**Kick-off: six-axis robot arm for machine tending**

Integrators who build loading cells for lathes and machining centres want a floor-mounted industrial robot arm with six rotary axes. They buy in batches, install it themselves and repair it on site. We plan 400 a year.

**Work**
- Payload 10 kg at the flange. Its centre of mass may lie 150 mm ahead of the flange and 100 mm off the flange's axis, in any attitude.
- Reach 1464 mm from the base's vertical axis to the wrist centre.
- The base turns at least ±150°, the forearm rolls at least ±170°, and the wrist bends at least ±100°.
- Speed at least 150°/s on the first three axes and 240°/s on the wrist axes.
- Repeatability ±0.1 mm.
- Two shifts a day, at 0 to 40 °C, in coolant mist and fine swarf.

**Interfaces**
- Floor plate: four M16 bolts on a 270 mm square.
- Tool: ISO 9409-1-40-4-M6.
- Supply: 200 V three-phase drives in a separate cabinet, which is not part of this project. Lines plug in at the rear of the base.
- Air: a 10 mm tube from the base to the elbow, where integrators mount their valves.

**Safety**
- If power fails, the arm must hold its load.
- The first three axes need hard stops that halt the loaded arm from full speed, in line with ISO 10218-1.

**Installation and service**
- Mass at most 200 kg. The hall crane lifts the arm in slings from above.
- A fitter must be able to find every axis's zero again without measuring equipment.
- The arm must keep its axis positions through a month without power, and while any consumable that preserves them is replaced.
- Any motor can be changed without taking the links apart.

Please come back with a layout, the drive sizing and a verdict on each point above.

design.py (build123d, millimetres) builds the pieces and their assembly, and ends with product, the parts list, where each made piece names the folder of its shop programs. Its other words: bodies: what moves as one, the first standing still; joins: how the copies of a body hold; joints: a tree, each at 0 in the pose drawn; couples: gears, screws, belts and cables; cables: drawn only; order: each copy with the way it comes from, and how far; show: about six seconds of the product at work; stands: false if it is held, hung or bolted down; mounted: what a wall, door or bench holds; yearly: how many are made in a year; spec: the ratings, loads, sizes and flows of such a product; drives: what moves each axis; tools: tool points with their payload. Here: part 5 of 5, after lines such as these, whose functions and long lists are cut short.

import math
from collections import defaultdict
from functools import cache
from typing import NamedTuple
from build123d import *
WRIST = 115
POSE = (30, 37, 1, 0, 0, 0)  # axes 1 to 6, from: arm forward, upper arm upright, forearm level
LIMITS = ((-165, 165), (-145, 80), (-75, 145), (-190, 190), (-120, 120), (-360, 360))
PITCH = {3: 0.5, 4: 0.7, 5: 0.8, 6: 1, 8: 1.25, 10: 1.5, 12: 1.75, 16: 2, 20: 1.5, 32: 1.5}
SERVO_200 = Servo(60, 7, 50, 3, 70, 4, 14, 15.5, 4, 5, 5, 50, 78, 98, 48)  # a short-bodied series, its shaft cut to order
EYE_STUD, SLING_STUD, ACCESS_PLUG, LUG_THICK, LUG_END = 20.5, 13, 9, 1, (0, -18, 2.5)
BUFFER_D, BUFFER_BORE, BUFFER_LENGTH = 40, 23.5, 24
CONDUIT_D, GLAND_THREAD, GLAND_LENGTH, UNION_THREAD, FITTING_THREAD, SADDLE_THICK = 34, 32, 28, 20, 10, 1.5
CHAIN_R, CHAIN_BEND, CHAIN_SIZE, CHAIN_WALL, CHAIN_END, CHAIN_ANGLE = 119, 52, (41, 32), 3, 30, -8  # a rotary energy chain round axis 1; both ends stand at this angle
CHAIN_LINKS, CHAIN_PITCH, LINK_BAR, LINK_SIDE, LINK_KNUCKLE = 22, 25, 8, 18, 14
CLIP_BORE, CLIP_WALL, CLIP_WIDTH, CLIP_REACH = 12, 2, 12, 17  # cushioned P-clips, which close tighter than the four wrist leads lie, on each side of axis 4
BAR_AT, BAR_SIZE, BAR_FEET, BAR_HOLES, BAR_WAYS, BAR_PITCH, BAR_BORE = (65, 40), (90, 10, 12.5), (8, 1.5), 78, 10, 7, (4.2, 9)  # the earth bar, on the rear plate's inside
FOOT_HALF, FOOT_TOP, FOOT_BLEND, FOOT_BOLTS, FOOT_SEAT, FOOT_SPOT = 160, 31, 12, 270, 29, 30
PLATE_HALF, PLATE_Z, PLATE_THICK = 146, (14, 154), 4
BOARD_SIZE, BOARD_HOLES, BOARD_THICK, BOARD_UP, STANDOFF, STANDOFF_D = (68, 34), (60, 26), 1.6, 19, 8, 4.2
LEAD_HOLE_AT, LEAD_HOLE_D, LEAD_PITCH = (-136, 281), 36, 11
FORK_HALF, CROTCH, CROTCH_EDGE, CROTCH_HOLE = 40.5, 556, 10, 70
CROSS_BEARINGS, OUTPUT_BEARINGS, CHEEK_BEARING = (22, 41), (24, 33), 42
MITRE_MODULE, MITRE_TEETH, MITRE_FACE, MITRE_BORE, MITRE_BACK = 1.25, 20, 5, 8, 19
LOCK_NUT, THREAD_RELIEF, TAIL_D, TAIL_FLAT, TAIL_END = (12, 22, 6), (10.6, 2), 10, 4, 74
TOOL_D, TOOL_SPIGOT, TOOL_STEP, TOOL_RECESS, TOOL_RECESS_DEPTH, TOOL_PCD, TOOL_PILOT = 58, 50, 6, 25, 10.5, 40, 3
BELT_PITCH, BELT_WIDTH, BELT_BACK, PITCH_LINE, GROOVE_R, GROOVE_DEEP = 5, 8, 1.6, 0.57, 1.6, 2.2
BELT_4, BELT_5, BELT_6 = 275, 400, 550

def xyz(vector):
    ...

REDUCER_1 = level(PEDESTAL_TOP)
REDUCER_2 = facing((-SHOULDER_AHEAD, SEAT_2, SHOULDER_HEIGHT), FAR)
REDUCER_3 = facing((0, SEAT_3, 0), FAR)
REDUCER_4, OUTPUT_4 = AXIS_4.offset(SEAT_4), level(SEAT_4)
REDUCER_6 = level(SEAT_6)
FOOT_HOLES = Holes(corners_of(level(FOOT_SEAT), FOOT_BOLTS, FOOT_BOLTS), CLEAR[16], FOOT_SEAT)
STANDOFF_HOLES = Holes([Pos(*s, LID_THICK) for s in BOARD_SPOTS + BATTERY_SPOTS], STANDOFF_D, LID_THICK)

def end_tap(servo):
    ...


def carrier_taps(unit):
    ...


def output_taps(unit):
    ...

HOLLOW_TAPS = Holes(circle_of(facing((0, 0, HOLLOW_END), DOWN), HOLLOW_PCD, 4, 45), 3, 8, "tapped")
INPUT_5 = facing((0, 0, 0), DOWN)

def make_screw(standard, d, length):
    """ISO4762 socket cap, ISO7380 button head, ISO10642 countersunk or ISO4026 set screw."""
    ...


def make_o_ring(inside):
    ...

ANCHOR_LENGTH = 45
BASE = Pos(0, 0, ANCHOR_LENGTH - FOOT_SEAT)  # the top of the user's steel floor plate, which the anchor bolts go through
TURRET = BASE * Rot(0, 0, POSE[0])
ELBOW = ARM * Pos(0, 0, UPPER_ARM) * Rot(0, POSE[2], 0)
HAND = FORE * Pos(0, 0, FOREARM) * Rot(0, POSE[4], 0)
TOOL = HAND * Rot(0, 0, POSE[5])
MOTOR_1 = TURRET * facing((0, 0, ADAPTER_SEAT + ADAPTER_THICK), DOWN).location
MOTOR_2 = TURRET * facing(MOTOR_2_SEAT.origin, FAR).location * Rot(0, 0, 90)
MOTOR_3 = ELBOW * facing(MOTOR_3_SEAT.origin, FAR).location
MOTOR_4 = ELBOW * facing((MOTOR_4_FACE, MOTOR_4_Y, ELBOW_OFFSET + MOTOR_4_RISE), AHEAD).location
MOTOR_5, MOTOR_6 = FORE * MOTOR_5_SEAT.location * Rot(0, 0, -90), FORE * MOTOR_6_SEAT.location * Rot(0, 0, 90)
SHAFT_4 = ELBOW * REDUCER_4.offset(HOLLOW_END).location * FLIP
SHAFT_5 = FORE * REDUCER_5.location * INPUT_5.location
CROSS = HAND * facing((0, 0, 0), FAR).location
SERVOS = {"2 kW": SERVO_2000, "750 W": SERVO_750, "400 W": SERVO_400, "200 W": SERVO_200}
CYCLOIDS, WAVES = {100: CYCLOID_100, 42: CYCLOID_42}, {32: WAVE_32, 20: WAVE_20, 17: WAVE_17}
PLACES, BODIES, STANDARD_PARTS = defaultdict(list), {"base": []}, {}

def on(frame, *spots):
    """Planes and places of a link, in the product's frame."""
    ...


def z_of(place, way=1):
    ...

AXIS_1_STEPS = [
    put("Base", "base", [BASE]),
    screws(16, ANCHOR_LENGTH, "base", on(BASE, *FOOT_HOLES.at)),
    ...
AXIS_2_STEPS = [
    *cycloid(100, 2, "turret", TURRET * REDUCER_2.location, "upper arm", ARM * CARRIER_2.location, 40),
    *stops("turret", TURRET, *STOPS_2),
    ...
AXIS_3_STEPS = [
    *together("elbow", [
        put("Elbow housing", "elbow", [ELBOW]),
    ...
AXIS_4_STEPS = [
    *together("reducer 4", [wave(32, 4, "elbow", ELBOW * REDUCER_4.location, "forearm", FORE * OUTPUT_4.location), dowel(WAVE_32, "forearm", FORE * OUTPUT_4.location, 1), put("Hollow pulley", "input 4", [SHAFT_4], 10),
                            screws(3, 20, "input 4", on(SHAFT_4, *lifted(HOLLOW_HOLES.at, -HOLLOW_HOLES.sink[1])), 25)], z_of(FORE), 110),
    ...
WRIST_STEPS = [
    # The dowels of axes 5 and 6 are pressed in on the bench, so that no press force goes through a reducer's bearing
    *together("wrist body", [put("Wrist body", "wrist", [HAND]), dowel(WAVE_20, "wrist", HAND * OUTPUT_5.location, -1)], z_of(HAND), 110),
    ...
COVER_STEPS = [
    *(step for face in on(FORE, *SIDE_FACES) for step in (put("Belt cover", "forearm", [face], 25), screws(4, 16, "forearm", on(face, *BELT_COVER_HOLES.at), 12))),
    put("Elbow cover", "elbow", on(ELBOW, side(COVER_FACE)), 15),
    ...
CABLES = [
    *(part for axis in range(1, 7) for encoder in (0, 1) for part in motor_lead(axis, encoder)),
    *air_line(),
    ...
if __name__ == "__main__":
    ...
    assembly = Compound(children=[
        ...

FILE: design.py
        *[place * make_o_ring(112) for place in PLACES["O-ring 112"]],  # O-ring 112
        PLACES["O-ring 121"][0] * make_o_ring(121),  # O-ring 121-1
        *[place * make_o_ring(128) for place in PLACES["O-ring 128"]],  # O-ring 128
        PLACES["O-ring 133"][0] * make_o_ring(133),  # O-ring 133-1
        *[place * make_o_ring(157) for place in PLACES["O-ring 157"]],  # O-ring 157
        *[place * make_screw("ISO4762", 3, 6) for place in PLACES["Screw M3x6"]],  # Screw M3x6
        *[place * make_screw("ISO4762", 3, 20) for place in PLACES["Screw M3x20"]],  # Screw M3x20
        *[place * make_screw("ISO4762", 4, 6) for place in PLACES["Screw M4x6"]],  # Screw M4x6
        *[place * make_screw("ISO4762", 4, 8) for place in PLACES["Screw M4x8"]],  # Screw M4x8
        *[place * make_screw("ISO4762", 4, 10) for place in PLACES["Screw M4x10"]],  # Screw M4x10
        *[place * make_screw("ISO4762", 4, 12) for place in PLACES["Screw M4x12"]],  # Screw M4x12
        *[place * make_screw("ISO4762", 4, 14) for place in PLACES["Screw M4x14"]],  # Screw M4x14
        *[place * make_screw("ISO4762", 4, 16) for place in PLACES["Screw M4x16"]],  # Screw M4x16
        *[place * make_screw("ISO4762", 4, 20) for place in PLACES["Screw M4x20"]],  # Screw M4x20
        *[place * make_screw("ISO4762", 5, 10) for place in PLACES["Screw M5x10"]],  # Screw M5x10
        *[place * make_screw("ISO4762", 5, 12) for place in PLACES["Screw M5x12"]],  # Screw M5x12
        *[place * make_screw("ISO4762", 5, 16) for place in PLACES["Screw M5x16"]],  # Screw M5x16
        *[place * make_screw("ISO4762", 5, 25) for place in PLACES["Screw M5x25"]],  # Screw M5x25
        PLACES["Screw M6x8"][0] * make_screw("ISO4762", 6, 8),  # Screw M6x8-1
        PLACES["Screw M6x12"][0] * make_screw("ISO4762", 6, 12),  # Screw M6x12-1
        *[place * make_screw("ISO4762", 6, 14) for place in PLACES["Screw M6x14"]],  # Screw M6x14
        *[place * make_screw("ISO4762", 6, 20) for place in PLACES["Screw M6x20"]],  # Screw M6x20
        *[place * make_screw("ISO4762", 6, 25) for place in PLACES["Screw M6x25"]],  # Screw M6x25
        *[place * make_screw("ISO4762", 6, 35) for place in PLACES["Screw M6x35"]],  # Screw M6x35
        *[place * make_screw("ISO4762", 8, 20) for place in PLACES["Screw M8x20"]],  # Screw M8x20
        *[place * make_screw("ISO4762", 8, 25) for place in PLACES["Screw M8x25"]],  # Screw M8x25
        *[place * make_screw("ISO4762", 8, 40) for place in PLACES["Screw M8x40"]],  # Screw M8x40
        *[place * make_screw("ISO4762", 8, 55) for place in PLACES["Screw M8x55"]],  # Screw M8x55
        *[place * make_screw("ISO4762", 10, 35) for place in PLACES["Screw M10x35"]],  # Screw M10x35
        *[place * make_screw("ISO4762", 12, 35) for place in PLACES["Screw M12x35"]],  # Screw M12x35
        *[place * make_screw("ISO4762", 16, 45) for place in PLACES["Screw M16x45"]],  # Screw M16x45
        *[place * make_screw("ISO7380", 4, 12) for place in PLACES["Button screw M4x12"]],  # Button screw M4x12
        *[place * make_screw("ISO10642", 4, 10) for place in PLACES["Countersunk screw M4x10"]],  # Countersunk screw M4x10
        *[place * make_screw("ISO10642", 4, 12) for place in PLACES["Countersunk screw M4x12"]],  # Countersunk screw M4x12
        *[place * make_screw("ISO10642", 4, 20) for place in PLACES["Countersunk screw M4x20"]],  # Countersunk screw M4x20
        *[place * make_screw("ISO10642", 5, 12) for place in PLACES["Countersunk screw M5x12"]],  # Countersunk screw M5x12
        *[place * make_screw("ISO4026", 6, 6) for place in PLACES["Plug M6x6"]],  # Plug M6x6
        *[place * make_screw("ISO4026", 8, 8) for place in PLACES["Plug M8x8"]],  # Plug M8x8
        *[place * make_screw("ISO4026", 10, 10) for place in PLACES["Plug M10x10"]],  # Plug M10x10
    ])


def made(material, finish, *names):
    return {name: {"folder": name.lower().replace(" ", "_"), "material": material, "finish": finish} for name in names}


def unit(bought, finish, grams, parts, threads=None):
    """The parts of one bought unit, each with its share of the mass."""
    return {name: {"bought": bought, "material": "steel C45", "finish": finish, "grams": round(grams * share), **({"threads": threads[name]} if name in (threads or {}) else {})} for name, share in parts.items()}


def servo_unit(size, rating, grams):
    servo = SERVOS[size]
    sealed = servo.frame > 60
    parts = {f"Stator {size}": 0.55, f"Rotor {size}": 0.24, f"Brake {size}": 0.17, f"Encoder {size}": 0.04, **({f"Shaft seal {size}": 0.001} if sealed else {})}
    shaft = f"shaft {servo.shaft} x {servo.shaft_length} with oil seal" if sealed else f"short-bodied, {servo.length} long, shaft {servo.shaft} cut to {servo.shaft_length} to order"
    return unit(f"AC servo motor 200 V {size} {rating}, 5000 rpm at most, {servo.frame} frame, {shaft}, with 24 V brake and absolute encoder", "black paint", grams, parts, {f"Rotor {size}": end_tap(servo).threads})


def cycloid_unit(size, ratio, grams, *axes):
    parts = {f"Reducer case {size}": 0.29, f"Reducer carrier {size}": 0.67, f"Lip seal {size}": 0.005, **{f"Input gear {axis}": 0.035 for axis in axes}}
    return unit(f"cycloidal reducer size {size}, {ratio}:1, with main bearings, lip seal and input gear", "steel", grams, parts, {f"Reducer carrier {size}": carrier_taps(CYCLOIDS[size]).threads})


def wave_unit(size, ratio, grams, finish, kind, input_threads=None, bearings=()):
    threads = {f"Flexspline {size}": output_taps(WAVES[size]).threads, **({f"Wave generator {size}": input_threads} if input_threads else {})}
    parts = {f"Circular spline {size}": 0.6, f"Flexspline {size}": 0.25, f"Wave generator {size}": 0.15, **dict(bearings)}
    return unit(f"strain wave reducer size {size}, {ratio}:1, sealed, with crossed roller bearing, dowel hole and {kind}", finish, grams, parts, threads)


def fitting(bought, material, finish, grams, thread=None):
    """A bought part; thread is the diameter and length of its stud."""
    stud = {"threads": [{"male": True, "d": thread[0], "pitch": PITCH[thread[0]], "from": [0, 0, 0], "to": [0, 0, -thread[1]]}]} if thread else {}
    return {"bought": bought, "material": material, "finish": finish, "grams": grams, **stud}


def hinge(name, parent, child, place, way=1, axis=None):
    limits = {"range": [limit - POSE[axis - 1] for limit in LIMITS[axis - 1]]} if axis else {}
    return {"name": name, "type": "hinge", "on": parent, "moves": child, "at": xyz(place.position), "axis": z_of(place, way), **limits}


def drive(axis, size, copy, rated, peak, speed):
    return {"joint": f"axis {axis}", "by": [f"Stator {size}-{copy}", f"Rotor {size}-{copy}"], "rated": rated, "peak": peak, "speed": speed, "brake": True}


def reduced(follower, axis, ratio, *between):
    return {"follows": follower, "drive": f"axis {axis}", "ratio": ratio, "between": list(between), "unit": True}


def go(seconds, *angles):
    return {"move": {f"axis {k + 1}": angle - POSE[k] for k, angle in enumerate(angles)}, "seconds": seconds}


ANCHORS = [f"Screw M16x{ANCHOR_LENGTH}-{k + 1}" for k in range(len(FOOT_HOLES.at))]  # the floor plate holds them
CHAIN = f"rotary energy chain {CHAIN_SIZE[0]} x {CHAIN_SIZE[1]}, bend radius {CHAIN_BEND}: {CHAIN_LINKS} links of {CHAIN_PITCH}, tapered for a circle of radius {CHAIN_R}, and two end links with tie combs"
MASS = 172000
product = {
    "name": "Six-axis industrial robot arm",
    "yearly": 400,
    "pieces": {
        **made("ductile iron", "white paint", "Base", "Turret", "Upper arm"),
        **made("aluminium A356", "white paint", "Elbow housing", "Elbow cover", "Forearm", "Belt cover", "Wrist body"),
        **made("mild steel S235", "white paint", "Connector plate", "Zero mark"),
        **made("steel DC01", "white paint", "Battery lid", "Hatch lid", "Hub cover"),
        **made("mild steel S235", "zinc steel", "Motor plate", "Clip holder"),
        **made("aluminium 5052-H32", "aluminium", "Rating plate"),
        **made("aluminium 6061-T6", "aluminium", "Pulley", "Hollow pulley", "Bearing cap", "Motor bracket"),
        **made("steel C45", "blackened steel", "Motor adapter", "Tool flange", "Pulley flange"),
        **made("spring steel", "blackened steel", "Neck ring", "Wrist ring"),
        **made("steel C45", "steel", "Trunnion", "Cross shaft", "Output shaft", "Bearing spacer", "Shaft spacer", "Nose sleeve", "Distance ring"),
        **made("steel C45", "zinc steel", "Stop post"),
        **made("acetal (POM)", "white plastic", "Cable tube", "Base clamp", "Turret clamp", "Chain track", "Chain rail"),
        **made("PA6", "black plastic", "Chain trough", "Cable guide", "Cable duct"),
        **made("FR4", "green plastic", "Battery board"),
        **servo_unit("2 kW", "6.4 Nm 11 A", 8500),
        **servo_unit("750 W", "2.4 Nm 4.4 A", 3300),
        **servo_unit("400 W", "1.27 Nm 2.6 A", 1600),
        **servo_unit("200 W", "0.64 Nm 1.6 A", 1200),
        **cycloid_unit(100, 121, 13900, 1, 2),
        **cycloid_unit(42, 126, 6300, 3),
        **wave_unit(32, 50, 3100, "steel", "hollow input shaft on its own bearings", HOLLOW_TAPS.threads),
        **wave_unit(20, 100, 900, "steel", "input shaft on two ball bearings", end_tap(SERVO_200)._replace(at=on(INPUT_5.location, *end_tap(SERVO_200).at)).threads,
                    {"Inner ring 6803": 0.003, "Outer ring 6803": 0.007, "Inner ring 688": 0.001, "Outer ring 688": 0.004}),
        **wave_unit(17, 50, 700, "blackened steel", "wave generator bored for a flatted shaft; case notched to order"),
        **{f"{ring} ring {size}": {"bought": f"BEARING {size}"} for size in (6902, 6002) for ring in ("Inner", "Outer")},
        **unit("sealed ball bearing 6808-2RS, 40 x 52 x 7", "steel", 33, {"Inner ring 6808": 0.35, "Outer ring 6808": 0.65}),
        **{f"Belt {length}": fitting(f"toothed belt {length}-5M, {BELT_WIDTH} wide", "rubber CR", "black rubber", round(length / 30)) for length in (BELT_4, BELT_5, BELT_6)},
        "Mitre gear": fitting(f"mitre gear module {MITRE_MODULE}, {MITRE_TEETH} teeth, hardened and ground", "case-hardening steel 16MnCr5", "steel", 17),
        "Lock nut": {**fitting("bearing lock nut KM1 M12x1, self-locking", "steel C45", "steel", 10), "threads": [{"male": False, "d": LOCK_NUT[0], "pitch": 1, "from": [0, 0, 0], "to": [0, 0, LOCK_NUT[2]]}]},
        "Key": fitting("parallel key DIN 6885 A 5 x 5 x 10", "steel C45", "steel", 2),
        "Shim": fitting("shim ring DIN 988 8 x 14, 0.1 to 0.5 as needed", "spring steel", "steel", 0.3),
        "Nose shim": fitting("bearing shim ring 26 x 32, 0.1 to 0.65 in steps of 0.05 as needed", "spring steel", "steel", 0.5),
        "Wave spring": fitting("bearing preload wave spring for a 52 bore, 3 free, 150 N at 1.5", "spring steel", "steel", 3),
        "Washer": {"bought": "ISO7089 M6"},
        "Earth nut": {"bought": "ISO4032 M6"},
        "Union nut": {**fitting("bulkhead lock nut M20x1.5", "brass C360", "nickel", 9), "threads": [{"male": False, "d": UNION_THREAD, "pitch": PITCH[UNION_THREAD], "from": [0, 0, 0], "to": [0, 0, FITTING_THREAD - PLATE_THICK]}]},
        "Standoff": {"bought": f"STANDOFF M3x{STANDOFF}"},
        "Buffer": fitting(f"polyurethane buffer sleeve {BUFFER_BORE} x {BUFFER_D} x {BUFFER_LENGTH}, 95 Shore A", "TPU", "#ecebe4 plastic", 24),
        "Eye bolt": fitting("eye bolt DIN 580 M12", "steel C45", "zinc steel", 150, (12, EYE_STUD)),
        "Sling eye": fitting("eye bolt DIN 580 M8", "steel C45", "zinc steel", 55, (8, SLING_STUD)),
        "Access plug": fitting("screw plug DIN 906 M20x1.5", "steel C45", "zinc steel", 18, (UNION_THREAD, ACCESS_PLUG)),
        "Conduit gland": fitting(f"split conduit gland M32x1.5 for {CONDUIT_D} mm conduit, with strain relief and sealing insert", "PA6", "black plastic", 25, (GLAND_THREAD, FITTING_THREAD)),
        "Air union": fitting("bulkhead push-in union M20x1.5 for 10 mm tube, self-sealing", "brass C360", "nickel", 50, (UNION_THREAD, FITTING_THREAD)),
        "Saddle": fitting(f"conduit saddle clamp {CONDUIT_D} mm, with a rib for corrugated conduit", "steel DC01", "zinc steel", 25),
        "Fork plug": fitting(f"ribbed sealing plug for a {CROTCH_HOLE} mm hole, 60 Shore A", "rubber EPDM", "white rubber", 19),
        "Grommet": fitting(f"split grommet for two cables in a {LEAD_HOLE_D} mm hole", "rubber EPDM", "black rubber", 13),
        "Entry seal": fitting("split cable entry grommet 28 x 28 for two cables", "rubber EPDM", "black rubber", 8),
        "Power connector": fitting("heavy-duty bulkhead connector size 10B, keyed, 250 V, 6 contacts of 40 A, 25 of 10 A and earth", "aluminium A380", "grey paint", 210),
        "Encoder connector": fitting("heavy-duty bulkhead connector size 10B, keyed, 250 V, 42 contacts of 10 A and screen", "aluminium A380", "grey paint", 190),
        **{part: fitting(CHAIN, "PA6-GF30", "black plastic", grams) for part, grams in (("Chain end", 15), ("Chain lower run", 90), ("Chain upper run", 85))},

        "Cable clip": fitting(f"cushioned P-clip DIN 3016, {CLIP_BORE} x {CLIP_WIDTH}", "steel DC01", "zinc steel", 7),
        "Earth bar": fitting(f"earth bar, {BAR_WAYS} screw terminals for 0.5 to 6 mm2", "brass C360", "brass", 80),
        "Earth lug": fitting("ring terminal M6 for 4 mm2", "copper", "tin", 2),
        "Battery pack": fitting("primary lithium battery pack 3.6 V 5 Ah with fuse and plug", "ABS", "blue plastic", 45),
        **STANDARD_PARTS,
    },
    "bodies": BODIES,
    "joins": [
        ["Rating plate-1", "Base-1", "glue"],
        ["Fork plug-1", "Forearm-1", "press"],
        ["Grommet-1", "Turret-1", "press"],
        ["Entry seal-1", "Turret-1", "press"],
        ["Dowel 6-1", "Flexspline 32-1", "press"],
        ["Dowel 4-1", "Wrist body-1", "press"],
        ["Dowel 5-1", "Tool flange-1", "press"],
        ["Mitre gear-1", "Cross shaft-1", "press"],
        ["Mitre gear-2", "Output shaft-1", "press"],
        ["Inner ring 6808-1", "Trunnion-1", "press"],
        *([f"{ring}-{k}", seat, "press"] for k in (1, 2) for ring, seat in (("Inner ring 6902", "Cross shaft-1"), ("Outer ring 6902", "Trunnion-1"), ("Inner ring 6002", "Output shaft-1"), ("Outer ring 6002", "Wrist body-1"))),
        # The standoffs are self-clinching: the sheet flows into a groove under their heads, which are left off
        *([f"Standoff-{k + 1}", "Battery lid-1", "press"] for k in range(len(STANDOFF_HOLES.at))),
    ],
    "joints": [
        hinge("axis 1", "base", "turret", BASE * REDUCER_1.location, axis=1),
        hinge("axis 2", "turret", "upper arm", TURRET * REDUCER_2.location, axis=2),
        hinge("axis 3", "upper arm", "elbow", ELBOW * REDUCER_3.location, axis=3),
        hinge("axis 4", "elbow", "forearm", ELBOW * REDUCER_4.location, axis=4),
        hinge("axis 5", "forearm", "wrist", CROSS, axis=5),
        hinge("axis 6", "wrist", "flange", HAND * REDUCER_6.location, axis=6),
        hinge("rotor 1", "turret", "rotor 1", MOTOR_1, -1),
        hinge("rotor 2", "turret", "rotor 2", MOTOR_2),
        hinge("rotor 3", "elbow", "rotor 3", MOTOR_3),
        hinge("input 4", "elbow", "input 4", SHAFT_4, -1),
        hinge("rotor 4", "elbow", "rotor 4", MOTOR_4),
        hinge("input 5", "forearm", "input 5", SHAFT_5, -1),
        hinge("rotor 5", "forearm", "rotor 5", MOTOR_5, -1),
        hinge("input 6", "wrist", "input 6", HAND * Pos(0, 0, OUTPUT_BEARINGS[1])),
        hinge("cross shaft", "wrist", "cross shaft", CROSS * Pos(0, 0, CROSS_BEARINGS[1])),
        hinge("rotor 6", "forearm", "rotor 6", MOTOR_6),
    ],
    "couples": [
        reduced("rotor 1", 1, 120, "Input gear 1-1", "Reducer carrier 100-1"),  # the motor rides on the carrier
        reduced("rotor 2", 2, 121, "Input gear 2-1", "Reducer carrier 100-2"),
        reduced("rotor 3", 3, -126, "Input gear 3-1", "Reducer carrier 42-1"),
        reduced("input 4", 4, -50, "Wave generator 32-1", "Flexspline 32-1"),
        reduced("input 5", 5, -100, "Wave generator 20-1", "Flexspline 20-1"),
        reduced("input 6", 6, -50, "Wave generator 17-1", "Flexspline 17-1"),
        {"follows": "rotor 4", "drive": "input 4", "between": ["Pulley-1", "Hollow pulley-1"], "belt": f"Belt {BELT_4}-1"},
        {"follows": "rotor 5", "drive": "input 5", "between": ["Pulley-2", "Pulley-3"], "belt": f"Belt {BELT_5}-1"},
        {"follows": "cross shaft", "drive": "input 6", "ratio": -1, "between": ["Mitre gear-1", "Mitre gear-2"]},
        # Belt 6 also turns with axis 5, one to one; the controller adds that to motor 6, and the couple leaves it out
        {"follows": "rotor 6", "drive": "cross shaft", "between": ["Pulley-4", "Pulley-5"], "belt": f"Belt {BELT_6}-1"},
    ],
    # Rated: the motor's torque through its gearing, at 80% for the cycloidal and 62 to 70% for the strain wave stages.
    # Peak: three times that, or the most that the reducer allows.
    "drives": [
        drive(1, "2 kW", 1, 610, 1830, 199),
        drive(2, "2 kW", 2, 610, 1830, 174),
        drive(3, "750 W", 1, 240, 720, 199),
        drive(4, "400 W", 1, 66, 198, 392),
        drive(5, "200 W", 1, 40, 82, 272),
        {**drive(6, "200 W", 2, 21, 34, 480), "with": "axis 5"},
    ],
    "tools": [{"on": "Tool flange-1", "at": xyz((TOOL * Pos(0, 0, WRIST)).position), "payload_kg": 10}],
    "cables": CABLES,
    "order": AXIS_1_STEPS + AXIS_2_STEPS + AXIS_3_STEPS + AXIS_4_STEPS + WRIST_STEPS + COVER_STEPS,
    "show": [go(1.2, 75, -25, -5, 0, -60, 0), go(0.6, 75, -48, -2, 0, -40, 0), go(0.6, 75, -20, 0, 0, -70, 90), go(1.5, -60, 10, -15, 90, 60, 270), go(0.7, -60, -25, 20, 180, -5, 360), go(1.4, *POSE)],
    "stands": False,
    "mounted": ["Base-1", *ANCHORS],
    "spec": {"grams": MASS, "volts": 200, "mates": [["Tool flange-1", f"PCD {TOOL_PCD}"], ["Base-1", f"holes {FOOT_BOLTS}"]]},
}
